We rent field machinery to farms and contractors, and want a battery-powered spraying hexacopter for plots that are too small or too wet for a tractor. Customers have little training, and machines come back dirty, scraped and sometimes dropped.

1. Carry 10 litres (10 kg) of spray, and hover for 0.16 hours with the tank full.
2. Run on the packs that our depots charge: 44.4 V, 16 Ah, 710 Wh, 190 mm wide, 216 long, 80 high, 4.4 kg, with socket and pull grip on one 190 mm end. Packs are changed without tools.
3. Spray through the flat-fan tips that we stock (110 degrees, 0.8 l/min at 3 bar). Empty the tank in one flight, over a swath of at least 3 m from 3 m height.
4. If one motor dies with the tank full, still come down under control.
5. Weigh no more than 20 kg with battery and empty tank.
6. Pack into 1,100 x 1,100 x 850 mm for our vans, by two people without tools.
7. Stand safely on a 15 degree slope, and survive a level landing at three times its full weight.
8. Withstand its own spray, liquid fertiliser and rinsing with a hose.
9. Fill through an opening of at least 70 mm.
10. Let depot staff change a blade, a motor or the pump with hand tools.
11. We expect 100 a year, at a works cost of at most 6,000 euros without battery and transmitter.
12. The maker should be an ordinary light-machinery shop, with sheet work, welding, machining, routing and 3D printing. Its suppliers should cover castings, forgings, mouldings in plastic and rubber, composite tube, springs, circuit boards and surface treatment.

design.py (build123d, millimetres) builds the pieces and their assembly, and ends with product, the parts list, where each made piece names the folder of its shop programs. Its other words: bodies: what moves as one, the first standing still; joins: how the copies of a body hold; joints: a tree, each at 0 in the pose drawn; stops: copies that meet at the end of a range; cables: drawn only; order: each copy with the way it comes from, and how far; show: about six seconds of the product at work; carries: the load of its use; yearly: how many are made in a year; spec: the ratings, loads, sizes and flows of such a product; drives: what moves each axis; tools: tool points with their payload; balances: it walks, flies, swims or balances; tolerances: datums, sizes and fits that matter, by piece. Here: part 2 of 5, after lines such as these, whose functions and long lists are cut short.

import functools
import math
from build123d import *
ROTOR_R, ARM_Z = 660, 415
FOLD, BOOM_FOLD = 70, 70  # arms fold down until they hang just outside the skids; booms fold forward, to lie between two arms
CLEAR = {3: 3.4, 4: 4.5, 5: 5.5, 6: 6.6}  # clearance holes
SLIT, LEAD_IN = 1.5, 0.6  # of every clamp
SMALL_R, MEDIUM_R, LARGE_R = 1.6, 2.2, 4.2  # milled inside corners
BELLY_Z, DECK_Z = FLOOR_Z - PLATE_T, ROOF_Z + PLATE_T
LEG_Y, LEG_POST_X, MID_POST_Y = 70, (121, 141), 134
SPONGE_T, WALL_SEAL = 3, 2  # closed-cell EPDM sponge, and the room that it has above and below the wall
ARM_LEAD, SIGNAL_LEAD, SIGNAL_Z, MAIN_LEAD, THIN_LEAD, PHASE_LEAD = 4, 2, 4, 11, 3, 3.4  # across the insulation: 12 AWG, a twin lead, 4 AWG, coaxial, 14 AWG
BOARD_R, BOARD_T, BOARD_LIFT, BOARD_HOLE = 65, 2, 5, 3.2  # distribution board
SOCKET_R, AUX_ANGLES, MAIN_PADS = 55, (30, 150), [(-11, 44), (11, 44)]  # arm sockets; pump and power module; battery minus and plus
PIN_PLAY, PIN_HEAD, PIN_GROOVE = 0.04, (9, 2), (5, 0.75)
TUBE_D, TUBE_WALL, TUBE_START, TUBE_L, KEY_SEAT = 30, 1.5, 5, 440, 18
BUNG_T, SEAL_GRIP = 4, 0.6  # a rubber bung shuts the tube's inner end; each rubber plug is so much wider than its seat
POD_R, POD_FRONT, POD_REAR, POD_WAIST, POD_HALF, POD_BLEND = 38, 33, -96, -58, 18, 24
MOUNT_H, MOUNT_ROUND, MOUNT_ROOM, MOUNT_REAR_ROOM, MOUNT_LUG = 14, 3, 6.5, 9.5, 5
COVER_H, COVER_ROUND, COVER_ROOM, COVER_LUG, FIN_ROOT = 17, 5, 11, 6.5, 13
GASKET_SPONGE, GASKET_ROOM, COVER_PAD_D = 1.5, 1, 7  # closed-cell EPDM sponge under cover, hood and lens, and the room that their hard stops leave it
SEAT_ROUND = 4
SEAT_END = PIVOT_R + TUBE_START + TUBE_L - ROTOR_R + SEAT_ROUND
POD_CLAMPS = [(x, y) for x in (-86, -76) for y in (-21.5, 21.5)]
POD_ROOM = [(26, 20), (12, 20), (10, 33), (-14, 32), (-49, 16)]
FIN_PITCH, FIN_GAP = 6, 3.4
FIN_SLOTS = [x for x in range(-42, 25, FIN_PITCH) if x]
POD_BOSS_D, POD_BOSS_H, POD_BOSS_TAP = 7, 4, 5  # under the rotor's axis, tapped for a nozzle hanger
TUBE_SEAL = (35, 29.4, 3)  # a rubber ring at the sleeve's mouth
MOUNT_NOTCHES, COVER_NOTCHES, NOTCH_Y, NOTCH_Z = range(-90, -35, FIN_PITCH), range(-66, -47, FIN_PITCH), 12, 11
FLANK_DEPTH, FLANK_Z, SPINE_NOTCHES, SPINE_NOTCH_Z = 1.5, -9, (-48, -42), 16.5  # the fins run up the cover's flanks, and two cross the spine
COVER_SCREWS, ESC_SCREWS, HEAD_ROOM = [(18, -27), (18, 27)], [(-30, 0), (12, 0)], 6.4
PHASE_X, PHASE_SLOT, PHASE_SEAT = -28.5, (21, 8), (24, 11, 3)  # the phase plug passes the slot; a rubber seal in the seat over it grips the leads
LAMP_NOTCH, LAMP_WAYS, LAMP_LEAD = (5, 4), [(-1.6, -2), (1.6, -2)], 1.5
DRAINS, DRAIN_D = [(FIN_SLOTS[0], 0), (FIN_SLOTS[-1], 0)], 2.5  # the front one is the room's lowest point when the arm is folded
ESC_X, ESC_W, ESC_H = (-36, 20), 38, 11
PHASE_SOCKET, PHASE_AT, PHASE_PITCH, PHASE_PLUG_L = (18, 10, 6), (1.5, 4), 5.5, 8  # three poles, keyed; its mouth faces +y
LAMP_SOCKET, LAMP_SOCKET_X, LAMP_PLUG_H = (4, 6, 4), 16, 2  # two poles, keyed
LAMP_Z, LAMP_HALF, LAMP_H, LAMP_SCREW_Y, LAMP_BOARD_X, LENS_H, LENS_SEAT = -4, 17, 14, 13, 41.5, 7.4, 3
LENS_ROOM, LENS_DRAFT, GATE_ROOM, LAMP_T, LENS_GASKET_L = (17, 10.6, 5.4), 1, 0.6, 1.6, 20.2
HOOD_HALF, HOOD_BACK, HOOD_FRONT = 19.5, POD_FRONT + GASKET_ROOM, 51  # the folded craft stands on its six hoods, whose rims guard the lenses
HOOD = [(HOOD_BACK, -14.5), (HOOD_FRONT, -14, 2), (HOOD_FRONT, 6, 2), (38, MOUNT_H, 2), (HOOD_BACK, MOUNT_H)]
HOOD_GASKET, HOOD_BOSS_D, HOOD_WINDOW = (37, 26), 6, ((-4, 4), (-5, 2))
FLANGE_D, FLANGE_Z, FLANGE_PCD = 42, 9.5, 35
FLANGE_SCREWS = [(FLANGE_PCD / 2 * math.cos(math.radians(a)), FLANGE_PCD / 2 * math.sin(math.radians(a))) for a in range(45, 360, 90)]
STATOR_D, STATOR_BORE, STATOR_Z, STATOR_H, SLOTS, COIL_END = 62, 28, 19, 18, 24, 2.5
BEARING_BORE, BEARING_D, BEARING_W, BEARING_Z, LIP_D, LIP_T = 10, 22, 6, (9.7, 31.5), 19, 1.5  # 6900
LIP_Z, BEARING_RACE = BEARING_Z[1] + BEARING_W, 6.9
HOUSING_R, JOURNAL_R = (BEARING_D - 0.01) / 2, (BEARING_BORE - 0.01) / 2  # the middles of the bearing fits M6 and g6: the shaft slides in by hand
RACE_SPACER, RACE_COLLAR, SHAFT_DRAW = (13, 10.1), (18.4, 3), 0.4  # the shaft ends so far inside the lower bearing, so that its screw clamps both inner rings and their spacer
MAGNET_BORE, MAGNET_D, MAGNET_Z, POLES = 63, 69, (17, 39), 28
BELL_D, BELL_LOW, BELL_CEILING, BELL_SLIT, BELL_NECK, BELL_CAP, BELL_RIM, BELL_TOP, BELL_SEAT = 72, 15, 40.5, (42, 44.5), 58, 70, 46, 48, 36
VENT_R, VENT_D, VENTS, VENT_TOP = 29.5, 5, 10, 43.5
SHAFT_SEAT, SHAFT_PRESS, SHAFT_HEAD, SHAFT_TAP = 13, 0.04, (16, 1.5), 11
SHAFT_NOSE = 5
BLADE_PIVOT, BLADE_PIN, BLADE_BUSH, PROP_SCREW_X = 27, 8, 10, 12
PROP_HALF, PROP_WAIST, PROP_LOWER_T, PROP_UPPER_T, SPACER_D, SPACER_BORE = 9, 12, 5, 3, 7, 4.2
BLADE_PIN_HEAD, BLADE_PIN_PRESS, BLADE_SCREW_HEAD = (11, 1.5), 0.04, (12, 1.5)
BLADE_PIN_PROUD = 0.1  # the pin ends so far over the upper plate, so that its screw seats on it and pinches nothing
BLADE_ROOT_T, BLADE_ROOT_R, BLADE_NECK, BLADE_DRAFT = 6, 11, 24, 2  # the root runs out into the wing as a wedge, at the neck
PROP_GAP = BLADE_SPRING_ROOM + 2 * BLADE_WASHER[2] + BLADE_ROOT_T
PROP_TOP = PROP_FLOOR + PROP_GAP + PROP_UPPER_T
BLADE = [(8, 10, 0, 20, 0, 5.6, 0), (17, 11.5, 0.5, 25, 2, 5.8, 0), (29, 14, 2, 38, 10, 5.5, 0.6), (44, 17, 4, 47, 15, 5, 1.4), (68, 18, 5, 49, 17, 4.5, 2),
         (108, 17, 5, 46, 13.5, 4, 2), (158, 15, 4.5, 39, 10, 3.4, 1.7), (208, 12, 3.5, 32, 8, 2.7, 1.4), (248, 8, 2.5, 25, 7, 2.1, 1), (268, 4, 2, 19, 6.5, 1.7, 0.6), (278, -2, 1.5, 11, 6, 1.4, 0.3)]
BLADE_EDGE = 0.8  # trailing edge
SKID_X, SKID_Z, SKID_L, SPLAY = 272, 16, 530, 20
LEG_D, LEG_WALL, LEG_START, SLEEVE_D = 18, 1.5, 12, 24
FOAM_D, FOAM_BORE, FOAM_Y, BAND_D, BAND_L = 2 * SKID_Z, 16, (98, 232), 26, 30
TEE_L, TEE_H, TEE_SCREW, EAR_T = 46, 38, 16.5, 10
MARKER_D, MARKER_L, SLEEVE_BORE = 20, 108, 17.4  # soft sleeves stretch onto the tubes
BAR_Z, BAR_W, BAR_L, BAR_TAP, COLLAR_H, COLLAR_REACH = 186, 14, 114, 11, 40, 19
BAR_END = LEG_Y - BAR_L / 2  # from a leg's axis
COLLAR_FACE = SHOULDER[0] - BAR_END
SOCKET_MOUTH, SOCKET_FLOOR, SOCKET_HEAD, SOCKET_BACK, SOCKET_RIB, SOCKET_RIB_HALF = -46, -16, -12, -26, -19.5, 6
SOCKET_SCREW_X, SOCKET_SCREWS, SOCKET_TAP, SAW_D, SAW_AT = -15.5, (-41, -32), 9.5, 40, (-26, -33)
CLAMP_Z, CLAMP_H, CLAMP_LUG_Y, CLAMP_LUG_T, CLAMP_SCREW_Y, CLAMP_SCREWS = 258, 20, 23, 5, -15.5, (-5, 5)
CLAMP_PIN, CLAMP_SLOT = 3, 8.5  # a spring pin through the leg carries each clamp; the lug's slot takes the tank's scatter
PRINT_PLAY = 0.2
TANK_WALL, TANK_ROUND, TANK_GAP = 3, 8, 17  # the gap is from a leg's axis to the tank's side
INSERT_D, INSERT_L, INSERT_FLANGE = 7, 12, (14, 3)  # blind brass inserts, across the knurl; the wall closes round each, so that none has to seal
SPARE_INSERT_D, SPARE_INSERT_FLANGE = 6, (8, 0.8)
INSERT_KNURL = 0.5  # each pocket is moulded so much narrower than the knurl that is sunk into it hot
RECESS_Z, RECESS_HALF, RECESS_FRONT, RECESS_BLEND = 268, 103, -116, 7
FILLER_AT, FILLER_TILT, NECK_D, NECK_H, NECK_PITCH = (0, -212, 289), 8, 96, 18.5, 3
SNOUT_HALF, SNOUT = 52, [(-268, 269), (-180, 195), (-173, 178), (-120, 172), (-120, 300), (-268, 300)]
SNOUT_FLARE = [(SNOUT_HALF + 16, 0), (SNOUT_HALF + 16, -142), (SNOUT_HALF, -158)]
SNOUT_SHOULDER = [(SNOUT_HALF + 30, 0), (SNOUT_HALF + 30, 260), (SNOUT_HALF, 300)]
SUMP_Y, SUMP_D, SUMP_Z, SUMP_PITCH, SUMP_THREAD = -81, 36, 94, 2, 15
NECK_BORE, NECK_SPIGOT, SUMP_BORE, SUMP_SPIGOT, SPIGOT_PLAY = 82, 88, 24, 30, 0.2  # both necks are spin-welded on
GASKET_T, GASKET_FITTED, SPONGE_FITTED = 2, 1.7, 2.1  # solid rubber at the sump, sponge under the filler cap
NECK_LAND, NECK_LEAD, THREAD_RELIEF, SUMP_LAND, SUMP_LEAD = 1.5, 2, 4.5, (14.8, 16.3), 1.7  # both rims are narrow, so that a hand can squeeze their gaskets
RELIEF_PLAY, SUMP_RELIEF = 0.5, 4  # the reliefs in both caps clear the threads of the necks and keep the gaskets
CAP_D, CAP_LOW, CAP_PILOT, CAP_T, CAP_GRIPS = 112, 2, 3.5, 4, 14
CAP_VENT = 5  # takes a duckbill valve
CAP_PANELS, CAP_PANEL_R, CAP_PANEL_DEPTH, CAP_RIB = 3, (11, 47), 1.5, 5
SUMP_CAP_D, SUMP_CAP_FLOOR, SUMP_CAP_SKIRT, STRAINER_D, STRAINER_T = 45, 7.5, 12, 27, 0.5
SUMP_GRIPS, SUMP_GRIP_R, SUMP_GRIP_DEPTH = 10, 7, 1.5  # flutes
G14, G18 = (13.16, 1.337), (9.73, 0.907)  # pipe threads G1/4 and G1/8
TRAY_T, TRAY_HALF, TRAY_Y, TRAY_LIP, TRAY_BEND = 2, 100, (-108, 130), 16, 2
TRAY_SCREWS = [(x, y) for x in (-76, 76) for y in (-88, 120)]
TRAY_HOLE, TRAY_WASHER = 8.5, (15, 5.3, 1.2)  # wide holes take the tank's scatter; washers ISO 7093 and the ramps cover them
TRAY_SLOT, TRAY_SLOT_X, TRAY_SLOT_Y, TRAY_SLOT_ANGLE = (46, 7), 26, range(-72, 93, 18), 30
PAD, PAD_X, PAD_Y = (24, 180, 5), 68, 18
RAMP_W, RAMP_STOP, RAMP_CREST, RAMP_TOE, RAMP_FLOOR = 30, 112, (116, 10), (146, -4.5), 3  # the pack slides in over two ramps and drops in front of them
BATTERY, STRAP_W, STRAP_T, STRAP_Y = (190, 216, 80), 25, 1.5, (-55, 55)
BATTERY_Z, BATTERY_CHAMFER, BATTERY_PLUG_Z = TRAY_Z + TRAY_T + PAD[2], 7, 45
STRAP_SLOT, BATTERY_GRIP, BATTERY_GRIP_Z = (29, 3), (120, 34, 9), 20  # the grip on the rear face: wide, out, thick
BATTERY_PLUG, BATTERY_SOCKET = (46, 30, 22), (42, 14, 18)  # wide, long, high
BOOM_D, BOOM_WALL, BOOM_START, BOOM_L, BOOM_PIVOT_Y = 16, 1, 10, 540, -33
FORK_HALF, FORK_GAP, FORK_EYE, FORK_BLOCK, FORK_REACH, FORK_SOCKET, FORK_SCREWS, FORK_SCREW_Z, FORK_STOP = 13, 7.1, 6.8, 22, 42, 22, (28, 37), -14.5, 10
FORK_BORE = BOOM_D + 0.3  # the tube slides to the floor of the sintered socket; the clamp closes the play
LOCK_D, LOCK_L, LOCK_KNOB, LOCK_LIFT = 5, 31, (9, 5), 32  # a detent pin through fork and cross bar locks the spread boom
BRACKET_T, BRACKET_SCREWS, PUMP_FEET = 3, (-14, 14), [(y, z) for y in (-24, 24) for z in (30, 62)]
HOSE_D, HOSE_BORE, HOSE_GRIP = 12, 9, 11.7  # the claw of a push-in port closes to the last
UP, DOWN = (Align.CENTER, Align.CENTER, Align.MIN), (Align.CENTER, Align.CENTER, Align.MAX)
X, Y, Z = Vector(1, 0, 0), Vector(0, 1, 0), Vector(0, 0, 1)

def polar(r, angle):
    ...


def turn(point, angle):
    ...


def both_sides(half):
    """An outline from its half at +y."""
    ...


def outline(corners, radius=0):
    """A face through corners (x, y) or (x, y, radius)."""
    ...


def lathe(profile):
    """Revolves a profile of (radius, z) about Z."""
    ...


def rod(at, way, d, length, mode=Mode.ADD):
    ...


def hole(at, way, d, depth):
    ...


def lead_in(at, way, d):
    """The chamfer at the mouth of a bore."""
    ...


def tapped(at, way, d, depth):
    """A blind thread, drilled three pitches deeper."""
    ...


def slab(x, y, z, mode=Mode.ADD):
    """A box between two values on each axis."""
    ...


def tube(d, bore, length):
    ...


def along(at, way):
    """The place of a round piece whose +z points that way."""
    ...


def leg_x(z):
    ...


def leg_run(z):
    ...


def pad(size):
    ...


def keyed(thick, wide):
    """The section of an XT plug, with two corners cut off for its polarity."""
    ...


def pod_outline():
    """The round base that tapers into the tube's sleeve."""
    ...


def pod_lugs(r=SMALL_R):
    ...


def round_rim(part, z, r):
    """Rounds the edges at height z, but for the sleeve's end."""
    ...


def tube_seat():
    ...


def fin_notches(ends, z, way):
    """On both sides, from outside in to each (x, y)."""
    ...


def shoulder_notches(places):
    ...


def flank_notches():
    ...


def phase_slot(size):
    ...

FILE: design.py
def make_pod_cover():
    """The pod's lower half: heat sink of the speed controller, and the other jaw of the tube clamp. It bears on the tube and on two pads; the gasket fills the rest of the joint."""
    base, flanks = pod_outline(), flank_notches()
    with BuildPart() as p:
        extrude(base, COVER_H, dir=-Z)
        round_rim(p, -COVER_H, COVER_ROUND)
        extrude(pod_lugs(), COVER_LUG, dir=-Z)
        slab((POD_FRONT, POD_R), (-POD_R, POD_R), (-COVER_H, 0), Mode.SUBTRACT)
        slab((POD_REAR, POD_R), (-POD_R, POD_R), (-GASKET_ROOM, 0), Mode.SUBTRACT)
        for at in COVER_SCREWS:
            rod((*at, 0), -Z, COVER_PAD_D, GASKET_ROOM)
        tube_seat()
        extrude(outline(both_sides(POD_ROOM), LARGE_R), COVER_ROOM, dir=-Z, mode=Mode.SUBTRACT)
        slab((0, POD_FRONT), (-LAMP_NOTCH[0] / 2, LAMP_NOTCH[0] / 2), (-LAMP_NOTCH[1], 0), Mode.SUBTRACT)
        with Locations(*[(x, 0, -FIN_ROOT) for x in FIN_SLOTS]):
            Box(FIN_GAP, 2 * POD_R + 2, COVER_H, align=DOWN, mode=Mode.SUBTRACT)
        fin_notches(shoulder_notches(COVER_NOTCHES), -FIN_ROOT, -Z)
        fin_notches(flanks, FLANK_Z, -Z)
        for at in COVER_SCREWS + ESC_SCREWS:
            hole((*at, 0), -Z, CLEAR[3], COVER_H)
            hole((*at, -FIN_ROOT), -Z, HEAD_ROOM, COVER_H)
        for at in DRAINS:
            hole((*at, 0), -Z, DRAIN_D, COVER_H)
        rod((0, 0, -COVER_H), -Z, POD_BOSS_D, POD_BOSS_H)
        tapped((0, 0, -COVER_H - POD_BOSS_H), Z, 3, POD_BOSS_TAP)
        for at in POD_CLAMPS:
            hole((*at, 0), -Z, CLEAR[3], COVER_LUG)
        for s in (-1, 1):
            hole((POD_FRONT, s * LAMP_SCREW_Y, LAMP_Z), -X, 3, POD_FRONT - POD_ROOM[0][0])
    return p.part


def make_pod_gasket():
    """Round the room and inside the cover's screws; its two tails lie along the tube, up to the ring at the sleeve's mouth."""
    base, opening = pod_outline(), outline(both_sides([*POD_ROOM[:-1], (SEAT_END - SEAT_ROUND, TUBE_D / 2), (POD_REAR - 2 * LARGE_R, TUBE_D / 2)]), LARGE_R)
    with BuildPart() as p:
        extrude(base, GASKET_SPONGE, dir=Z)
        slab((POD_FRONT, POD_R), (-POD_R, POD_R), (0, GASKET_SPONGE), Mode.SUBTRACT)
        extrude(opening, GASKET_SPONGE, dir=Z, mode=Mode.SUBTRACT)
        with Locations(*COVER_SCREWS):
            Hole(COVER_PAD_D / 2)
    return p.part


PHASE_WAYS = [(PHASE_X, n * PHASE_PITCH) for n in (-1, 0, 1)]


def make_phase_seal():
    """Slit with a knife from its edge to each way, so that the leads are laid in behind their plug; the seat presses the slits shut"""
    shape = phase_slot([size + SEAL_GRIP for size in PHASE_SEAT])
    with BuildPart() as p:
        extrude(shape, PHASE_SEAT[2], dir=Z)
        with Locations(*PHASE_WAYS):
            Hole(PHASE_LEAD / 2)
    return p.part


ESC_TOP = ESC_H - 3
PHASE_MOUTH = Location(Plane((*PHASE_AT, ESC_TOP + PHASE_SOCKET[2] / 2), x_dir=Z, z_dir=Y))


def make_speed_controller():
    """A potted board on an aluminium spreader, with its capacitors along one side and sockets for motor and lamp on top."""
    wide, long, high = PHASE_SOCKET
    with BuildPart() as p:
        extrude(outline(both_sides([(ESC_X[0], ESC_W / 2), (ESC_X[1], ESC_W / 2)]), 3), ESC_TOP, dir=Z)
        for x in (2, 26):
            rod((ESC_X[0] + x, -13, ESC_H - 2), X, 10, 22)
        with Locations(PHASE_MOUTH):
            Box(high, wide, long, align=DOWN)
        extrude(PHASE_MOUTH * keyed(high - 1.6, wide - 1.6), long - 2, dir=-Y, mode=Mode.SUBTRACT)
        extrude(Pos(LAMP_SOCKET_X, 0, ESC_TOP) * keyed(*LAMP_SOCKET[:2]), LAMP_SOCKET[2], dir=-Z, mode=Mode.SUBTRACT)
        for at in ESC_SCREWS:
            hole((*at, 0), Z, 3, 5)
    return p.part


def make_keyed_plug(thick, wide, nose, grip):
    """For a socket of that section, in which it is a tight push fit."""
    with BuildPart() as p:
        extrude(keyed(thick + 1, wide + 1), grip, dir=Z)
        extrude(keyed(thick + 0.05, wide + 0.05), nose, dir=-Z)
    return p.part


def make_tube_seal():
    return tube(*TUBE_SEAL)


def make_lamp_hood():
    with BuildPart() as p:
        extrude(Plane.XZ * outline(HOOD), HOOD_HALF, both=True)
        fillet([e for e in p.edges() if abs(e.center().Y) > HOOD_HALF - 0.1 and e.center().X > HOOD_BACK + 0.1], 1.2)
        half = LAMP_H / 2 + GATE_ROOM
        slab((LAMP_BOARD_X, 2 * POD_R), (-LAMP_HALF - PRINT_PLAY, LAMP_HALF + PRINT_PLAY), (LAMP_Z - half, LAMP_Z + half), Mode.SUBTRACT)
        slab((POD_FRONT, LAMP_BOARD_X), *HOOD_WINDOW, Mode.SUBTRACT)  # for the lamp's leads
        for s in (-1, 1):
            rod((POD_FRONT, s * LAMP_SCREW_Y, LAMP_Z), X, HOOD_BOSS_D, GASKET_ROOM)
            hole((POD_FRONT, s * LAMP_SCREW_Y, LAMP_Z), X, CLEAR[3], LAMP_BOARD_X - POD_FRONT)
    return p.part


def make_hood_gasket():
    """Lies flat: x across the arm, y up. It shuts the cover's notch, and closes on the lamp's leads as it is squeezed."""
    with BuildPart() as p:
        with BuildSketch():
            RectangleRounded(*HOOD_GASKET, 2)
            with Locations(*((s * LAMP_SCREW_Y, LAMP_Z) for s in (-1, 1))):
                Circle((HOOD_BOSS_D + PRINT_PLAY) / 2, mode=Mode.SUBTRACT)
            with Locations(*LAMP_WAYS):
                Circle(LAMP_LEAD / 2, mode=Mode.SUBTRACT)
        extrude(amount=GASKET_SPONGE)
    return p.part


def make_lens_gasket():
    with BuildPart() as p:
        with BuildSketch():
            RectangleRounded(LENS_GASKET_L, LAMP_H, 1)
            RectangleRounded(*LENS_ROOM[:2], 1, mode=Mode.SUBTRACT)
        extrude(amount=GASKET_SPONGE)
    return p.part


def make_lamp_board():
    with BuildPart() as p:
        Box(2 * LAMP_HALF, LAMP_H, LAMP_T, align=UP)
        with GridLocations(2 * LAMP_SCREW_Y, 0, 2, 1):
            Hole(BOARD_HOLE / 2)
    return p.part


def lens_room():
    with BuildPart() as p:
        with BuildSketch():
            RectangleRounded(*LENS_ROOM[:2], 1)
        extrude(amount=LENS_ROOM[2], taper=LENS_DRAFT)
        fillet(p.edges().group_by(Axis.Z)[-1], 0.6)
        Box(LENS_GASKET_L + 0.2, LAMP_H + 2 * GATE_ROOM, GASKET_ROOM, align=UP)  # the gasket's rebate
    return p.part


def make_lamp_lens():
    room = lens_room()
    with BuildPart() as p:
        with BuildSketch():
            RectangleRounded(2 * LAMP_HALF, LAMP_H, 1.8)
        extrude(amount=LENS_H, taper=LENS_DRAFT)
        fillet(p.edges().group_by(Axis.Z)[-1], 1.2)
        add(room, mode=Mode.SUBTRACT)
        with BuildSketch(Plane.XY.offset(LENS_H)):  # for the screws' heads
            with GridLocations(2 * LAMP_SCREW_Y + 6, 0, 2, 1):
                SlotCenterToCenter(6, 6.2)
        extrude(amount=LENS_SEAT - LENS_H, taper=LENS_DRAFT, mode=Mode.SUBTRACT)
        with GridLocations(2 * LAMP_SCREW_Y, 0, 2, 1):
            Hole(CLEAR[3] / 2)
    return p.part


# ======== Motor ========
POST_TOP = LIP_Z + LIP_T
STATOR_POST_OUT = [(FLANGE_D / 2 - 0.4, FLANGE_Z), (FLANGE_D / 2, FLANGE_Z + 0.4), (FLANGE_D / 2, MOUNT_H), (STATOR_BORE / 2 + 1.5, MOUNT_H), (STATOR_BORE / 2 + 1.5, STATOR_Z),
                   (STATOR_BORE / 2 - 0.02, STATOR_Z), (STATOR_BORE / 2 - 0.02, POST_TOP - 0.5), (STATOR_BORE / 2 - 0.5, POST_TOP)]
STATOR_POST_IN = [(BEARING_D / 2 + 0.3, FLANGE_Z), (HOUSING_R, FLANGE_Z + 0.3), (HOUSING_R, LIP_Z), (LIP_D / 2, LIP_Z), (LIP_D / 2, POST_TOP)]


def make_stator_post():
    """Both bearings go in from below; the lip takes the thrust."""
    with BuildPart() as p:
        lathe(STATOR_POST_OUT + STATOR_POST_IN[::-1])
        for at in FLANGE_SCREWS:
            hole((*at, FLANGE_Z), Z, 3, MOUNT_H - FLANGE_Z)
    return p.part


SLEEVE = (BEARING_D - 0.1, LIP_D, BEARING_Z[1] - BEARING_Z[0] - BEARING_W)


def make_bearing_ring(rim, race):
    """Between two radii; the row of balls is drawn as a ridge of the inner ring that runs in the outer one"""
    middle = BEARING_W / 2
    with BuildPart() as p:
        lathe([(rim, 0), (race, 0), (race, middle - 1.5), (race + 1.5, middle), (race, middle + 1.5), (race, BEARING_W), (rim, BEARING_W)])
    return p.part


def make_bearing_sleeve():
    return tube(*SLEEVE)


RACE_SPACER_END = [(RACE_SPACER[0] / 2, SLEEVE[2] / 2), (RACE_SPACER[0] / 2, RACE_COLLAR[1] / 2), (RACE_COLLAR[0] / 2, RACE_COLLAR[1] / 2)]


def make_bearing_spacer():
    """About its middle, and as long as the sleeve round it; the collar centres it there until the shaft comes."""
    with BuildPart() as p:
        half = [(RACE_SPACER[1] / 2, SLEEVE[2] / 2), *RACE_SPACER_END]
        lathe(half + [(r, -z) for r, z in half[::-1]])
    return p.part


def stator_lamination():
    shoe = STATOR_D / 2 - 1.5
    with BuildSketch() as s:
        Circle(STATOR_D / 2)
        Circle(shoe, mode=Mode.SUBTRACT)
        with PolarLocations(shoe, SLOTS, 180 / SLOTS):
            Rectangle(5, 1.8, mode=Mode.SUBTRACT)
        with PolarLocations(STATOR_BORE / 2 + 2, SLOTS):
            Rectangle(shoe - STATOR_BORE / 2 - 1.5, 2.4, align=(Align.MIN, Align.CENTER))
        Circle(STATOR_BORE / 2 + 4)
        Circle(STATOR_BORE / 2, mode=Mode.SUBTRACT)
    return s.sketch


@functools.cache
def make_stator():
    lamination = stator_lamination()
    with BuildPart() as p:
        extrude(lamination, STATOR_H)
    return p.part


def make_stator_winding():
    core, inner, outer = make_stator(), STATOR_BORE / 2 + 4.5, STATOR_D / 2 - 2
    with BuildPart() as p:
        with BuildSketch(Plane.XY.offset(-COIL_END)):
            for k in range(SLOTS):
                add(outline([turn(c, k * 360 / SLOTS) for c in both_sides([(inner, 2.2), (outer, 3.4)])]))
        extrude(amount=STATOR_H + 2 * COIL_END, dir=Z)
        lathe([(inner - 1, -COIL_END + 0.5), (inner + 1, -COIL_END + 0.5), (inner + 1, -0.5), (inner - 1, -0.5)])  # the links between the coils
        add(core, mode=Mode.SUBTRACT)
    return p.part


def make_magnet_ring():
    with BuildPart() as p:
        with BuildSketch():
            Circle(MAGNET_D / 2 - 0.02)
            Circle(MAGNET_BORE / 2, mode=Mode.SUBTRACT)
            with PolarLocations(MAGNET_BORE / 2, POLES):
                Rectangle(3.6, 1.2, mode=Mode.SUBTRACT)
        extrude(amount=MAGNET_Z[1] - MAGNET_Z[0])
    return p.part


BELL_OUT = [(BELL_D / 2, BELL_LOW), (BELL_D / 2, BELL_SLIT[0] - 0.5), (BELL_D / 2 - 0.5, BELL_SLIT[0]), (BELL_NECK / 2, BELL_SLIT[0]), (BELL_NECK / 2, BELL_SLIT[1]),
            (BELL_CAP / 2, BELL_SLIT[1]), (BELL_CAP / 2, BELL_RIM), (BELL_SEAT / 2, BELL_TOP)]
BELL_IN = [(MAGNET_D / 2 + 0.4, BELL_LOW), (MAGNET_D / 2, BELL_LOW + 0.4), (MAGNET_D / 2, MAGNET_Z[1]), (MAGNET_D / 2 - 2, MAGNET_Z[1]), (MAGNET_D / 2 - 2, BELL_CEILING),
           (SHAFT_SEAT / 2, BELL_CEILING), (SHAFT_SEAT / 2, BELL_TOP)]
BELL_VENTS = [polar(VENT_R, k * 360 / VENTS) for k in range(VENTS)]
PROP_SCREWS = [(-PROP_SCREW_X, 0), (PROP_SCREW_X, 0)]


def make_rotor_bell():
    """The vents throw cooling air out through the slit under the cap."""
    with BuildPart() as p:
        lathe(BELL_OUT + BELL_IN[::-1])
        for at in BELL_VENTS:
            hole((*at, BELL_CEILING), Z, VENT_D, VENT_TOP - BELL_CEILING)
        for at in PROP_SCREWS:
            hole((*at, BELL_CEILING), Z, 4, BELL_TOP - BELL_CEILING)
    return p.part


SHAFT_END, SHAFT_SHOULDER = BEARING_Z[0] + SHAFT_DRAW, LIP_Z
SHAFT_SEAT_R = (SHAFT_SEAT + SHAFT_PRESS) / 2
SHAFT = [(BEARING_BORE / 2 - 0.4, SHAFT_END), (JOURNAL_R, SHAFT_END + 0.4), (JOURNAL_R, SHAFT_SHOULDER), (SHAFT_SEAT_R - 0.2, SHAFT_SHOULDER), (SHAFT_SEAT_R, SHAFT_SHOULDER + 1),
         (SHAFT_SEAT_R, BELL_TOP), (SHAFT_HEAD[0] / 2, BELL_TOP), (SHAFT_HEAD[0] / 2, BELL_TOP + SHAFT_HEAD[1])]
SHAFT_TIP = [(SHAFT_NOSE / 2 - LEAD_IN, PROP_TOP), (SHAFT_NOSE / 2, PROP_TOP - LEAD_IN), (SHAFT_NOSE / 2, SHAFT[-1][1])]


def make_rotor_shaft():
    """Its head holds the bell down and centres the propeller, whose upper plate its nose guides."""
    with BuildPart() as p:
        lathe([(0, SHAFT_END), *SHAFT, *SHAFT_TIP[::-1], (0, PROP_TOP)])
        tapped((0, 0, SHAFT_END), Z, 6, SHAFT_TAP)
    return p.part


# ======== Propeller ========
BLADE_PIVOTS = [(-BLADE_PIVOT, 0), (BLADE_PIVOT, 0)]
PROP_CENTRES = (SHAFT_HEAD[0] + 0.1, SHAFT_NOSE + 0.5)


def prop_plate(thickness, pivot_d, centre_d):
    with BuildPart() as p:
        with BuildSketch():
            Circle(PROP_WAIST)
            with Locations(*BLADE_PIVOTS):
                Circle(PROP_HALF)
            make_hull()
        extrude(amount=thickness)
        Hole(centre_d / 2)
        with Locations(*PROP_SCREWS):
            Hole(CLEAR[4] / 2)
        with Locations(*BLADE_PIVOTS):
            Hole(pivot_d / 2)
    return p.part


def make_prop_lower_plate():
    plate = prop_plate(PROP_LOWER_T, BLADE_PIN, PROP_CENTRES[0])
    with BuildPart() as p:
        add(plate)
        for at in BLADE_PIVOTS:
            hole((*at, 0), Z, BLADE_PIN_HEAD[0] + 0.5, BLADE_PIN_HEAD[1])
    return p.part


def make_prop_upper_plate():
    return prop_plate(PROP_UPPER_T, BLADE_PIN + 0.1, PROP_CENTRES[1])


def make_prop_spacer():
    """It bears on its whole face: 110 MPa under a screw at 2 N m."""
    return tube(SPACER_D, SPACER_BORE, PROP_GAP)


BLADE_PIN_TOP = PROP_TOP - BELL_TOP + BLADE_PIN_PROUD
BLADE_PIN_R, BLADE_PIN_SEAT_R = (BLADE_PIN - PIN_PLAY) / 2, (BLADE_PIN + BLADE_PIN_PRESS) / 2
BLADE_PIN_OUT = [(BLADE_PIN_R - 0.3, BLADE_PIN_TOP), (BLADE_PIN_R, BLADE_PIN_TOP - 0.3), (BLADE_PIN_R, PROP_LOWER_T), (BLADE_PIN_SEAT_R, PROP_LOWER_T - 0.3), (BLADE_PIN_SEAT_R, BLADE_PIN_HEAD[1]),
                 (BLADE_PIN_HEAD[0] / 2, BLADE_PIN_HEAD[1]), (BLADE_PIN_HEAD[0] / 2, 0)]


def make_blade_pin():
    """Pressed into the lower plate from below; spring, washers, blade and upper plate are stacked on it."""
    with BuildPart() as p:
        lathe([(0, BLADE_PIN_TOP), *BLADE_PIN_OUT, (0, 0)])
        hole((0, 0, 0), Z, 5, BLADE_PIN_TOP)
    return p.part


def make_blade_screw():
    head, high = BLADE_SCREW_HEAD
    with BuildPart() as p:
        lathe([(0, -10), (2.5, -10), (2.5, 0), (head / 2, 0), (head / 2, high, 1), (0, high)])
        hex_socket(high, 3, 2.4)
    return p.part


def blade_line(row, hand, s):
    """The point of the camber line at the share s of the chord, from the leading edge."""
    x, y, z, chord, pitch, _, camber = row
    back, drop = polar(chord * s, pitch)
    return Vector(x, hand * (y - back), z - drop + 4 * camber * s * (1 - s))


def blade_section(row, hand):
    shares = [(1 - math.cos(math.radians(a))) / 2 for a in (0, 20, 45, 70, 100, 135, 180)]
    half = lambda s: (row[5] - BLADE_EDGE / 2) * 1.3 * math.sqrt(s) * (1 - s) + BLADE_EDGE / 2 * math.sqrt(s)
    points = [blade_line(row, hand, s) + Z * half(s) for s in shares[::-1]] + [blade_line(row, hand, s) - Z * half(s) for s in shares[1:]]
    return Wire([Edge.make_spline(points, parameters=list(range(len(points)))), Edge.make_line(points[-1], points[0])])


def blade(hand):
    wing = Solid.make_loft([blade_section(row, hand) for row in BLADE])
    root = outline(both_sides([(-BLADE_ROOT_R, BLADE_ROOT_R, BLADE_ROOT_R), (BLADE_NECK, BLADE_ROOT_R, 2)]))
    with BuildPart() as p:
        extrude(root, BLADE_ROOT_T / 2, both=True, taper=BLADE_DRAFT)
        extrude(Plane.XZ * outline(both_sides([(-BLADE_NECK, BLADE_ROOT_T), (BLADE_ROOT_R, BLADE_ROOT_T), (BLADE_ROOT_R, BLADE_ROOT_T / 2), (BLADE_NECK + 1, 0.5)])), BLADE_NECK, both=True, mode=Mode.INTERSECT)
        add(wing)
        Hole(BLADE_BUSH / 2)
    return p.part


def make_blade_ccw():
    return blade(1)


def make_blade_cw():
    return blade(-1)


# ======== Landing gear ========
LEG_L = round(leg_run(BELLY_Z)) + SOCKET_FLOOR - LEG_START
SOCKET_FRAME = Pos(leg_x(BELLY_Z), 0, BELLY_Z) * Rot(0, -SPLAY, 0)
SOCKET_UP = Vector(math.sin(math.radians(SPLAY)), 0, math.cos(math.radians(SPLAY)))
SOCKET_STUDS = [(SOCKET_FRAME.inverse() * Pos(x, 0, BELLY_Z)).position for x in LEG_POST_X]


def socket_barrel():
    with BuildSketch() as s:
        Circle(SLEEVE_D / 2)
        add(outline(both_sides([(SOCKET_RIB, SOCKET_RIB_HALF, 2), (0, SOCKET_RIB_HALF)])))
        fillet([v for v in s.vertices() if abs(math.hypot(v.X, v.Y) - SLEEVE_D / 2) < 1e-3 and v.X < 0], LARGE_R)
    return s.face()


def socket_head():
    r = SLEEVE_D / 2 + 0.5
    return outline(both_sides([(SOCKET_BACK, r, 5), (r, r, r)]))


def make_leg_socket():
    """z runs up the leg; the slanted top lies under the bottom plate."""
    barrel = socket_barrel()
    with BuildPart() as p:
        extrude(Pos(0, 0, SOCKET_MOUTH) * barrel, SOCKET_HEAD - SOCKET_MOUTH, dir=Z)
        extrude(Pos(0, 0, SOCKET_HEAD) * socket_head(), SLEEVE_D, dir=Z)
        split(bisect_by=Plane((0, 0, 0), z_dir=SOCKET_UP), keep=Keep.BOTTOM)
        hole((0, 0, SOCKET_FLOOR), -Z, LEG_D, SOCKET_FLOOR - SOCKET_MOUTH)
        lead_in((0, 0, SOCKET_MOUTH), Z, LEG_D)
        for at in SOCKET_STUDS:
            tapped(at, -SOCKET_UP, 4, SOCKET_TAP)
        for z in SOCKET_SCREWS:
            hole((SOCKET_SCREW_X, -SOCKET_RIB_HALF, z), Y, CLEAR[3], SOCKET_RIB_HALF)
            hole((SOCKET_SCREW_X, 0, z), Y, 3, SOCKET_RIB_HALF)
        with BuildSketch(Plane.XZ):  # the slitting saw's run
            with Locations((SAW_AT[0], SAW_AT[1] - SAW_D / 2)):
                SlotCenterToCenter(SAW_D, SAW_D, rotation=90)
        extrude(amount=SLIT / 2, both=True, mode=Mode.SUBTRACT)
    return p.part


def make_leg_tube():
    with BuildPart() as p:
        Cylinder(LEG_D / 2, LEG_L, align=UP)
        Hole(LEG_D / 2 - LEG_WALL)
        hole((0, -LEG_D, leg_run(BAR_Z) - LEG_START), Y, 6.1, 2 * LEG_D)
        hole((-LEG_D, 0, leg_run(CLAMP_Z) - LEG_START), X, CLAMP_PIN, 2 * LEG_D)
    return p.part


def make_skid_tee():
    """Slit from above: two bolts close it on leg and skid at once."""
    with BuildPart() as p:
        rod((0, -TEE_L / 2, 0), Y, SLEEVE_D + 1, TEE_L)
        Cylinder(SLEEVE_D / 2, TEE_H, align=UP)
        extrude(Plane.YZ * outline([(y, z, *r) for z, y, *r in both_sides([(0, TEE_SCREW + 5), (TEE_SCREW + 4, TEE_SCREW + 5, 4), (TEE_H - 4, SLEEVE_D / 2 - 2)])]), EAR_T / 2, both=True)
        hole((0, -TEE_L / 2, 0), Y, LEG_D, TEE_L)
        hole((0, 0, LEG_START), Z, LEG_D, TEE_H)
        lead_in((0, 0, TEE_H), -Z, LEG_D)
        slab((-SLIT / 2, SLIT / 2), (-TEE_L, TEE_L), (0, TEE_H), Mode.SUBTRACT)
        for s in (-1, 1):
            lead_in((0, s * TEE_L / 2, 0), -s * Y, LEG_D)
            hole((-EAR_T, s * TEE_SCREW, TEE_SCREW), X, CLEAR[3], 2 * EAR_T)
    return p.part


def leg_collar(side):
    """Takes the cross bar's square end toward that side of y; a shoulder screw goes through collar and leg, and seats on the bar, so that it can't crush the tube."""
    with BuildPart() as p:
        Cylinder(SLEEVE_D / 2 - 0.5, COLLAR_H)
        chamfer(p.edges().filter_by(GeomType.CIRCLE), 0.8)
        rod((0, -side * COLLAR_FACE, 0), side * Y, SLEEVE_D, COLLAR_FACE + COLLAR_REACH)
        Hole((LEG_D + PRINT_PLAY) / 2)
        for s in (-1, 1):
            lead_in((0, 0, s * COLLAR_H / 2), -s * Z, LEG_D + PRINT_PLAY)
        hole((0, -SLEEVE_D, 0), Y, 6 + PRINT_PLAY, 2 * SLEEVE_D)
        with Locations(Location((0, side * (BAR_END + BAR_W / 2), 0), (0, SPLAY, 0))):
            Box(BAR_W + PRINT_PLAY, BAR_W, BAR_W + PRINT_PLAY, mode=Mode.SUBTRACT)
    return p.part


def make_leg_collar_a():
    return leg_collar(1)


def make_leg_collar_b():
    return leg_collar(-1)


def make_cross_bar():
    with BuildPart() as p:
        Box(BAR_W, BAR_L, BAR_W)
        for s in (-1, 1):
            tapped((0, s * BAR_L / 2, 0), -s * Y, 5, BAR_TAP)
            hole((0, s * BOOM_PIVOT_Y, -BAR_W / 2), Z, 6.1, BAR_W)
        hole((0, 0, -BAR_W / 2), Z, LOCK_D + PRINT_PLAY, BAR_W)
        for y in BRACKET_SCREWS:
            hole((-BAR_W / 2, y, 0), X, 4, BAR_W)
    return p.part


CLAMP_PAD = TANK_GAP - INSERT_FLANGE[1]


def make_tank_clamp():
    with BuildPart() as p:
        with BuildSketch():
            Circle(SLEEVE_D / 2)
            add(outline([turn(c, 90) for c in both_sides([(0, EAR_T / 2), (CLAMP_SCREW_Y - 4, EAR_T / 2, 1.5)])]))
            add(outline([(-CLAMP_PAD, 0, 2), (-9, -5), (-2, 11), (CLAMP_LUG_T - CLAMP_PAD, 14.5, 3), (CLAMP_LUG_T - CLAMP_PAD, CLAMP_LUG_Y + 9, 2), (-CLAMP_PAD, CLAMP_LUG_Y + 9, 2)]))
            Circle(LEG_D / 2, mode=Mode.SUBTRACT)
            Rectangle(SLIT, SLEEVE_D, align=(Align.CENTER, Align.MAX), mode=Mode.SUBTRACT)
        extrude(amount=CLAMP_H / 2, both=True)
        for s in (-1, 1):
            lead_in((0, 0, s * CLAMP_H / 2), -s * Z, LEG_D)
        for z in CLAMP_SCREWS:
            hole((-EAR_T, CLAMP_SCREW_Y, z), X, CLEAR[3], 2 * EAR_T)
        hole((-SLEEVE_D, 0, 0), X, CLAMP_PIN, 2 * SLEEVE_D)
        with BuildSketch(Plane.YZ.offset(-CLAMP_PAD)):
            with Locations((CLAMP_LUG_Y, 0)):
                SlotOverall(CLAMP_SLOT, CLEAR[5])
        extrude(amount=CLAMP_LUG_T, mode=Mode.SUBTRACT)
    return p.part


def make_skid_foam():
    return tube(FOAM_D, FOAM_BORE, FOAM_Y[1] - FOAM_Y[0])


def make_skid_band():
    return tube(BAND_D, SLEEVE_BORE, BAND_L)


def make_leg_marker():
    return tube(MARKER_D, SLEEVE_BORE, MARKER_L)


def make_skid_plug():
    """Its ribs are drawn as they lie, bent back in the tube."""
    r = LEG_D / 2 - LEG_WALL + 0.02
    ribs = [c for z in (-2, -5, -8) for c in ((r - 0.6, z), (r, z), (r, z - 1), (r - 0.6, z - 2))]
    with BuildPart() as p:
        lathe([(0, 4), (LEG_D / 2, 3, 2), (LEG_D / 2, 0), (r - 0.6, 0), *ribs, (r - 0.6, -12), (r - 1.8, -12), (r - 1.8, 0), (0, 0)])
    return p.part


# ======== Tank ========
def tank_side(z):
    return leg_x(z) - (TANK_GAP + TANK_ROUND) / math.cos(math.radians(SPLAY))


# The tank is a faceted core, grown by the radius of its edges. Rows: z, half width, front, rear, front corner, rear corner
TANK_BELT = 242

TANK = [(120, 20, -99, -63, 6, 6), (140, 67, -116, 40, 10, 10), (178, 112, -146, 125, 16, 16), (222, 161, -150, 141, 58, 50),
        (TANK_BELT, tank_side(TANK_BELT), -151, 142, 58, 50), (295, tank_side(295), -143, 136, 40, 38)]
KEEL = [(152, 116, -62, 100, 8, 8), (205, 130, -76, 120, 8, 8)]
BROW = [(-170, 277), (-124, 283), (-92, 297), (-92, 320), (-170, 320)]
FILLER = Pos(FILLER_AT) * Rot(FILLER_TILT, 0, 0)
TANK_INSERTS = [(Pos(0, y, 0) * Pos(leg_x(CLAMP_Z), 0, CLAMP_Z) * Rot(0, -SPLAY, 0) * along((-TANK_GAP, 0, 0), X)) for y in (CLAMP_LUG_Y - LEG_Y, LEG_Y - CLAMP_LUG_Y)]
TANK_INSERTS += [Rot(0, 0, 180) * place for place in TANK_INSERTS] + [Pos(x, y, RECESS_Z) for x, y in TRAY_SCREWS]
TANK_FLOOR, SHOULDER_Z = TANK[0][0] - TANK_ROUND, TANK[-1][0] + TANK_ROUND
FACE_WAY = Vector(0, TANK[-2][0] - TANK[-1][0], TANK[-1][2] - TANK[-2][2]).normalized()
SPARE_INSERTS = [*(Pos(x, y, SHOULDER_Z) for x in (-131, 131) for y in (-76, -24)), along(Vector(-72, TANK[-2][2], TANK_BELT) + FACE_WAY.cross(X) * 30 + FACE_WAY * TANK_ROUND, FACE_WAY)]


def faceted(rows):
    rings = [[Vector(s * x, y, z) for s, side in ((1, 1), (-1, -1)) for x, y in [(half - a, front), (half, front + a), (half, rear - b), (half - b, rear)][::side]] for z, half, front, rear, a, b in rows]
    facets = [[low[k - 1], low[k], high[k], high[k - 1]] for low, high in zip(rings, rings[1:]) for k in range(8)]
    return Solid(Shell([Face(Wire.make_polygon(f)) for f in (rings[0], rings[-1], *facets)])).fix()


@functools.cache
def tank_core():
    half, front, floor = RECESS_HALF + TANK_ROUND, RECESS_FRONT - TANK_ROUND, RECESS_Z - TANK_ROUND
    with BuildPart() as snout:
        extrude(Plane.YZ * outline(SNOUT), 2 * SNOUT_HALF, both=True)
        side = [*SNOUT_FLARE, (SNOUT_HALF, FILLER_AT[1] - SNOUT_HALF, SNOUT_HALF)]
        extrude(outline(side + [(-x, *rest) for x, *rest in side[::-1]]), ARM_Z, dir=Z, mode=Mode.INTERSECT)
        split(bisect_by=Plane(FILLER).offset(-TANK_ROUND), keep=Keep.BOTTOM)
        extrude(Plane.XZ * outline(SNOUT_SHOULDER + [(-x, z) for x, z in SNOUT_SHOULDER[::-1]]), -SNOUT[0][0] + 10, both=True, mode=Mode.INTERSECT)
    body, keel = faceted(TANK), faceted(KEEL)
    recess = faceted([(floor + z, half + grow, front - grow, 200, 8, 8) for z, grow in ((0, -RECESS_BLEND), (RECESS_BLEND, RECESS_BLEND / 5), (50, 10))])
    with BuildPart() as p:
        add(body)
        extrude(Plane.YZ * outline(BROW), SKID_X, both=True, mode=Mode.SUBTRACT)
        add([keel, snout.part])
        add(recess, mode=Mode.SUBTRACT)
    return p.part


def tank_body(wall):
    """The outside, or the room that lies a wall inside it."""
    core = tank_core()
    with BuildPart() as p:
        add(core)
        offset(amount=TANK_ROUND - wall, kind=Kind.ARC)
    return p.part


SUMP_SEAT = along((0, SUMP_Y, TANK_FLOOR), -Z)
TANK_HOLES = [(FILLER, NECK_SPIGOT + SPIGOT_PLAY), (SUMP_SEAT, SUMP_SPIGOT + SPIGOT_PLAY)]
TANK_POCKETS = [*((p, INSERT_D - INSERT_KNURL) for p in TANK_INSERTS), *((p, SPARE_INSERT_D - INSERT_KNURL) for p in SPARE_INSERTS)]


def tank_pin(r, top):
    """A ball-ended pin of the mould, or the wall that grows round it; the tank's face is z = 0."""
    with BuildPart() as p:
        lathe([(0, top), (r, top), (r, -INSERT_L - r, r), (0, -INSERT_L - r)])
    return p.part


def make_tank():
    outside, room = tank_body(0), tank_body(TANK_WALL)
    bosses = [place * tank_pin(d / 2 + TANK_WALL, -1) for place, d in TANK_POCKETS]
    pockets = [place * tank_pin(d / 2, INSERT_L) for place, d in TANK_POCKETS]
    with BuildPart() as p:
        add(outside)
        add(room, mode=Mode.SUBTRACT)
        add(bosses)
        add(pockets, mode=Mode.SUBTRACT)
        for place, d in TANK_HOLES:
            with Locations(place):
                Cylinder(d / 2, 3 * TANK_WALL, mode=Mode.SUBTRACT)
    return p.part


SUMP_H = TANK_FLOOR - SUMP_Z
FILLER_NECK = [(NECK_SPIGOT / 2 - 0.5, -TANK_WALL), (NECK_SPIGOT / 2, 0.5 - TANK_WALL), (NECK_SPIGOT / 2, 0), (NECK_D / 2, 0), (NECK_D / 2, NECK_H - NECK_LEAD), (NECK_BORE / 2 + NECK_LAND, NECK_H)]
SUMP_NECK = [(SUMP_SPIGOT / 2 - 0.5, -TANK_WALL), (SUMP_SPIGOT / 2, 0.5 - TANK_WALL), (SUMP_SPIGOT / 2, 0), (SUMP_D / 2, 0), (SUMP_D / 2, SUMP_H - SUMP_LEAD), (SUMP_LAND[1], SUMP_H)]
SUMP_MOUTH = [(SUMP_LAND[0], SUMP_H), (SUMP_BORE / 2, SUMP_H - 1)]


def make_filler_neck():
    with BuildPart() as p:
        lathe([(NECK_BORE / 2, -TANK_WALL), *FILLER_NECK, (NECK_BORE / 2, NECK_H)])
    return p.part


def make_sump_neck():
    with BuildPart() as p:
        lathe([(SUMP_BORE / 2, -TANK_WALL), *SUMP_NECK, *SUMP_MOUTH])
    return p.part


def make_tank_insert(thread, d, flange):
    """Blind; d is across the knurl. Only its core is drawn: the teeth stand half of INSERT_KNURL further out, melted into the pocket's wall"""
    with BuildPart() as p:
        Cylinder(flange[0] / 2, flange[1], align=UP)
        Cylinder((d - INSERT_KNURL) / 2 + 0.02, INSERT_L, align=DOWN)
        hole((0, 0, flange[1]), -Z, thread, flange[1] + INSERT_L - 1.5)
    return p.part


CAP_SEAT = NECK_H + SPONGE_FITTED
CAP_TOP = CAP_SEAT + CAP_T
CAP_OUT = [(CAP_D / 2, CAP_LOW), (CAP_D / 2, CAP_TOP - 1.5), (CAP_D / 2 - 1.5, CAP_TOP)]
CAP_MOUTH = [(NECK_D / 2 + 0.5, CAP_LOW), (NECK_D / 2 + 0.5, CAP_PILOT)]  # the plain skirt finds the neck before the thread does


def cap_relief(d, seat, end):
    """The groove between a cap's seat and its thread."""
    return [((d + RELIEF_PLAY) / 2, seat), ((d + RELIEF_PLAY) / 2, end), (d / 2, end)]


def cap_panels():
    """The sunk fields between the ribs on the cap's top."""
    with BuildSketch(Plane.XY.offset(CAP_TOP)) as s:
        Circle(CAP_PANEL_R[1])
        Circle(CAP_PANEL_R[0], mode=Mode.SUBTRACT)
        with PolarLocations(0, CAP_PANELS, 30):
            Rectangle(CAP_D, CAP_RIB, align=(Align.MIN, Align.CENTER), mode=Mode.SUBTRACT)
        fillet(s.vertices(), LARGE_R)
    return s.sketch.faces()


def make_filler_cap():
    panels = cap_panels()
    with BuildPart() as p:
        lathe([*CAP_OUT, (0, CAP_TOP), (0, CAP_SEAT), *cap_relief(NECK_D, CAP_SEAT, CAP_SEAT - THREAD_RELIEF), (NECK_D / 2, CAP_PILOT + 0.5), *CAP_MOUTH[::-1]])
        extrude(panels, CAP_PANEL_DEPTH, dir=-Z, mode=Mode.SUBTRACT)
        with PolarLocations(CAP_D / 2 + 17.5, CAP_GRIPS):  # finger grips
            Cylinder(20, CAP_TOP, align=UP, mode=Mode.SUBTRACT)
        Hole(CAP_VENT / 2)
    return p.part


def make_vent_valve():
    """Lets air into the tank, and no liquid out; its flange lies on z = 0."""
    r = CAP_VENT / 2
    with BuildPart() as p:
        lathe([(1, 1), (r + 1.5, 1, 0.5), (r + 1.5, 0), (r, 0), (r, -CAP_T), (r + 0.6, -CAP_T), (r - 0.5, -CAP_T - 2), (0.8, -CAP_T - 7), (0, -CAP_T - 7), (0, -CAP_T - 6), (1, -CAP_T - 2)])
    return p.part


FILLER_GASKET, SUMP_GASKET = (NECK_D + RELIEF_PLAY, NECK_D - 16), (SUMP_D + RELIEF_PLAY, SUMP_D - 11)


def make_filler_gasket():
    return tube(*FILLER_GASKET, SPONGE_T)


def make_sump_gasket():
    return tube(*SUMP_GASKET, GASKET_T)


SUMP_CAP_Z = SUMP_Z - GASKET_FITTED - SUMP_CAP_FLOOR
STRAINER_Z = SUMP_CAP_FLOOR - STRAINER_T
STRAINER_SEAT = [(STRAINER_D / 2 + 0.5, SUMP_CAP_FLOOR), (STRAINER_D / 2 + 0.5, STRAINER_Z)]  # sunk, so that the gasket seals on the cap itself
SUMP_CAP_H = SUMP_CAP_FLOOR + SUMP_CAP_SKIRT
SUMP_CAP_OUT = [(SUMP_CAP_D / 2 - 1.5, 0), (SUMP_CAP_D / 2, 1.5), (SUMP_CAP_D / 2, SUMP_CAP_H)]
SUMP_CAP_IN = [(SUMP_D / 2, SUMP_CAP_H), *cap_relief(SUMP_D, SUMP_CAP_FLOOR, SUMP_CAP_FLOOR + SUMP_RELIEF)[::-1], *STRAINER_SEAT, (G14[0] / 2, STRAINER_Z), (G14[0] / 2, 0)]


def make_sump_cap():
    with BuildPart() as p:
        lathe(SUMP_CAP_OUT + SUMP_CAP_IN)
        with PolarLocations(SUMP_CAP_D / 2 + SUMP_GRIP_R - SUMP_GRIP_DEPTH, SUMP_GRIPS):
            Cylinder(SUMP_GRIP_R, SUMP_CAP_H, align=UP, mode=Mode.SUBTRACT)
    return p.part


def make_strainer():
    with BuildPart() as p:
        lathe([(9, 0), (STRAINER_D / 2, 0), (STRAINER_D / 2, STRAINER_T), (10, STRAINER_T), (10, 24), (0, 24), (0, 23), (9, 23)])
        for angle in (0, 60, 120):  # windows; the mesh over them isn't drawn
            with Locations(Location((0, 0, 12), (0, 0, angle))):
                Box(24, 6, 18, mode=Mode.SUBTRACT)
    return p.part


ELBOW_DROP, ELBOW_SEAT, ELBOW_REACH = 17, 10, 27


def make_sump_elbow():
    with BuildPart() as p:
        with BuildSketch():
            RegularPolygon(8, 6, major_radius=False)
        extrude(amount=-5)
        Cylinder(G14[0] / 2, 6.5, align=UP)
        Cylinder(8.5, ELBOW_DROP, align=DOWN)
        with Locations((0, 0, -ELBOW_DROP)):
            Sphere(9)
        rod((0, 0, -ELBOW_DROP), Y, 17, ELBOW_REACH)
        hole((0, 0, 7), -Z, 8, ELBOW_DROP + 9)
        hole((0, -2, -ELBOW_DROP), Y, 8.4, ELBOW_REACH)
        hole((0, ELBOW_SEAT, -ELBOW_DROP), Y, HOSE_GRIP, ELBOW_REACH)
    return p.part


def tray_slots():
    return [Location((s * TRAY_SLOT_X, y), s * TRAY_SLOT_ANGLE) for s in (-1, 1) for y in TRAY_SLOT_Y]


def make_battery_tray():
    front, rear = TRAY_Y
    section = [(rear, 0), (rear, TRAY_T), (front, TRAY_T, TRAY_BEND), (front, TRAY_LIP), (front - TRAY_T, TRAY_LIP), (front - TRAY_T, 0, TRAY_BEND + TRAY_T)]
    with BuildPart() as p:
        extrude(Plane.YZ * outline(section), TRAY_HALF, both=True)
        with BuildSketch():
            with Locations(*tray_slots()):
                SlotOverall(*TRAY_SLOT)
            with Locations(*((s * (BATTERY[0] / 2 + 1), y) for s in (-1, 1) for y in STRAP_Y)):  # the straps stay in the tray
                SlotOverall(*STRAP_SLOT, rotation=90)
            with Locations(*TRAY_SCREWS):
                Circle(TRAY_HOLE / 2)
        extrude(amount=TRAY_T, mode=Mode.SUBTRACT)
    return p.part


def make_battery_ramp():
    """On the tray's top; its toe hangs behind the tray's edge, which keeps it square."""
    edge, (toe, low) = TRAY_Y[1] + (TRAY_HOLE - 5) / 2, RAMP_TOE
    screw = (0, TRAY_SCREWS[1][1], 0)
    with BuildPart() as p:
        extrude(Plane.YZ * outline([(RAMP_STOP, 0), (RAMP_STOP, RAMP_CREST[1], 1), (*RAMP_CREST, 4), (toe, low + 1), (toe, low), (edge, low), (edge, 0)]), RAMP_W / 2, both=True)
        hole(screw, Z, CLEAR[5], RAMP_FLOOR)
        hole(Vector(screw) + Z * RAMP_FLOOR, Z, 11, RAMP_CREST[1])
    return p.part


def make_battery_pad():
    return pad(PAD)


def battery_section(grow, low):
    half, top, cut = BATTERY[0] / 2 + grow, BATTERY[2] + grow, BATTERY_CHAMFER + grow * (2 - 2**0.5)
    return outline([(-half, low), (half, low), (half, top - cut), (half - cut, top), (cut - half, top), (-half, top - cut)])


def make_battery():
    _, length, height = BATTERY
    with BuildPart() as p:
        extrude(Plane.XZ * battery_section(0, 0), length / 2, both=True)
        with BuildSketch(Plane.XZ.offset(length / 2)):  # the face panel's recess
            with Locations((0, height / 2 - 4)):
                RectangleRounded(162, 56, 18)
        extrude(amount=-4, mode=Mode.SUBTRACT)
        with Locations((0, length / 2, BATTERY_PLUG_Z)):
            Box(*BATTERY_SOCKET, align=(Align.CENTER, Align.MAX, Align.CENTER), mode=Mode.SUBTRACT)
        wide, out, thick = BATTERY_GRIP
        with BuildSketch(Plane.XY.offset(BATTERY_GRIP_Z)):  # it is drawn out by this grip
            with Locations((0, length / 2)):
                RectangleRounded(wide, 2 * out, 16)
                RectangleRounded(wide - 2 * thick, 2 * (out - thick), 16 - thick, mode=Mode.SUBTRACT)
        extrude(amount=thick / 2, both=True)
    return p.part


def make_battery_panel():
    with BuildPart() as p:
        with BuildSketch(Plane.XZ):
            RectangleRounded(162, 56, 18)
        extrude(amount=2)
    return p.part


def make_battery_handle():
    with BuildPart() as p:
        Box(44, 2, 40, align=(Align.CENTER, Align.MAX, Align.CENTER))
        with Locations((0, -2, 0)):
            with GridLocations(5, 0, 9, 1):
                Box(2.5, 2, 40, align=(Align.CENTER, Align.MAX, Align.CENTER))
    return p.part


def make_battery_plug():
    (wide, long, high), (nose_w, nose_l, nose_h) = BATTERY_PLUG, BATTERY_SOCKET
    with BuildPart() as p:
        slab((-wide / 2, wide / 2), (0, long), (-high / 2, high / 2))
        fillet(p.edges().filter_by(Axis.Y), 4)
        Box(nose_w + 0.06, nose_l - 1, nose_h + 0.06, align=(Align.CENTER, Align.MAX, Align.CENTER))  # a tight push fit
        for x, _ in MAIN_PADS:  # the leads run in to the two contacts
            hole((x, long, 0), -Y, MAIN_LEAD + 1, long + nose_l)
    return p.part


def make_battery_strap():
    low = -PAD[2] - TRAY_T
    with BuildPart() as p:
        extrude(Plane.XZ * battery_section(STRAP_T, low - STRAP_T), STRAP_W / 2, both=True)
        extrude(Plane.XZ * battery_section(0, low), STRAP_W / 2, both=True, mode=Mode.SUBTRACT)
    return p.part


# ======== Spray gear ========
def boom_fork():
    """The right boom's fork about its pivot. The web meets the cross bar at both ends of the swing; the lock pin holds it spread."""
    face, y = BAR_W / 2, -BOOM_PIVOT_Y
    heel = Vector(face, face * math.tan(math.radians(BOOM_FOLD / 2)))
    stop = heel + Vector(polar(FORK_STOP, BOOM_FOLD - 90))
    block = [(FORK_BLOCK, y + FORK_SOCKET / 2, 3), (FORK_BLOCK, y - FORK_SOCKET / 2 - 1), (stop.X, stop.Y)]
    lug = [(-FORK_EYE, -FORK_EYE, FORK_EYE), (-FORK_EYE, y + FORK_EYE, FORK_EYE), (face / 2, y + FORK_EYE), (face, y + FORK_SOCKET / 2), *block, (FORK_EYE, -FORK_EYE, 8)]
    gap = both_sides([(-FORK_EYE, FORK_GAP + LEAD_IN), (2 * LEAD_IN - FORK_EYE, FORK_GAP), (FORK_REACH, FORK_GAP)])
    with BuildPart() as p:
        extrude(outline(lug), FORK_HALF, both=True)
        extrude(Plane.XZ * outline(gap), 2 * y, both=True, mode=Mode.SUBTRACT)
        extrude(outline([(heel.X, heel.Y), (face, y + FORK_SOCKET / 2), *block]), FORK_HALF, both=True)
        rod((FORK_BLOCK - 1, y, 0), X, FORK_SOCKET - 0.5, FORK_REACH - FORK_BLOCK + 1)
        slab((FORK_BLOCK + 1, FORK_REACH), (y - EAR_T / 2, y + EAR_T / 2), (FORK_SCREW_Z - 4, 0))
        hole((BOOM_START, y, 0), X, FORK_BORE, FORK_REACH)
        lead_in((FORK_REACH, y, 0), -X, FORK_BORE)
        slab((FORK_BLOCK + 1, FORK_REACH), (y - SLIT / 2, y + SLIT / 2), (-SLEEVE_D, 0), Mode.SUBTRACT)
        for x in FORK_SCREWS:
            hole((x, y - EAR_T, FORK_SCREW_Z), Y, CLEAR[3], 2 * EAR_T)
        Hole(3 + PRINT_PLAY / 2)
        hole((0, y, -FORK_HALF), Z, LOCK_D + 2 * PRINT_PLAY, 2 * FORK_HALF)
    return p.part


def make_boom_fork_right():
    return boom_fork()


def make_boom_fork_left():
    right = boom_fork()
    with BuildPart() as p:
        mirror(right, Plane.YZ)
    return p.part
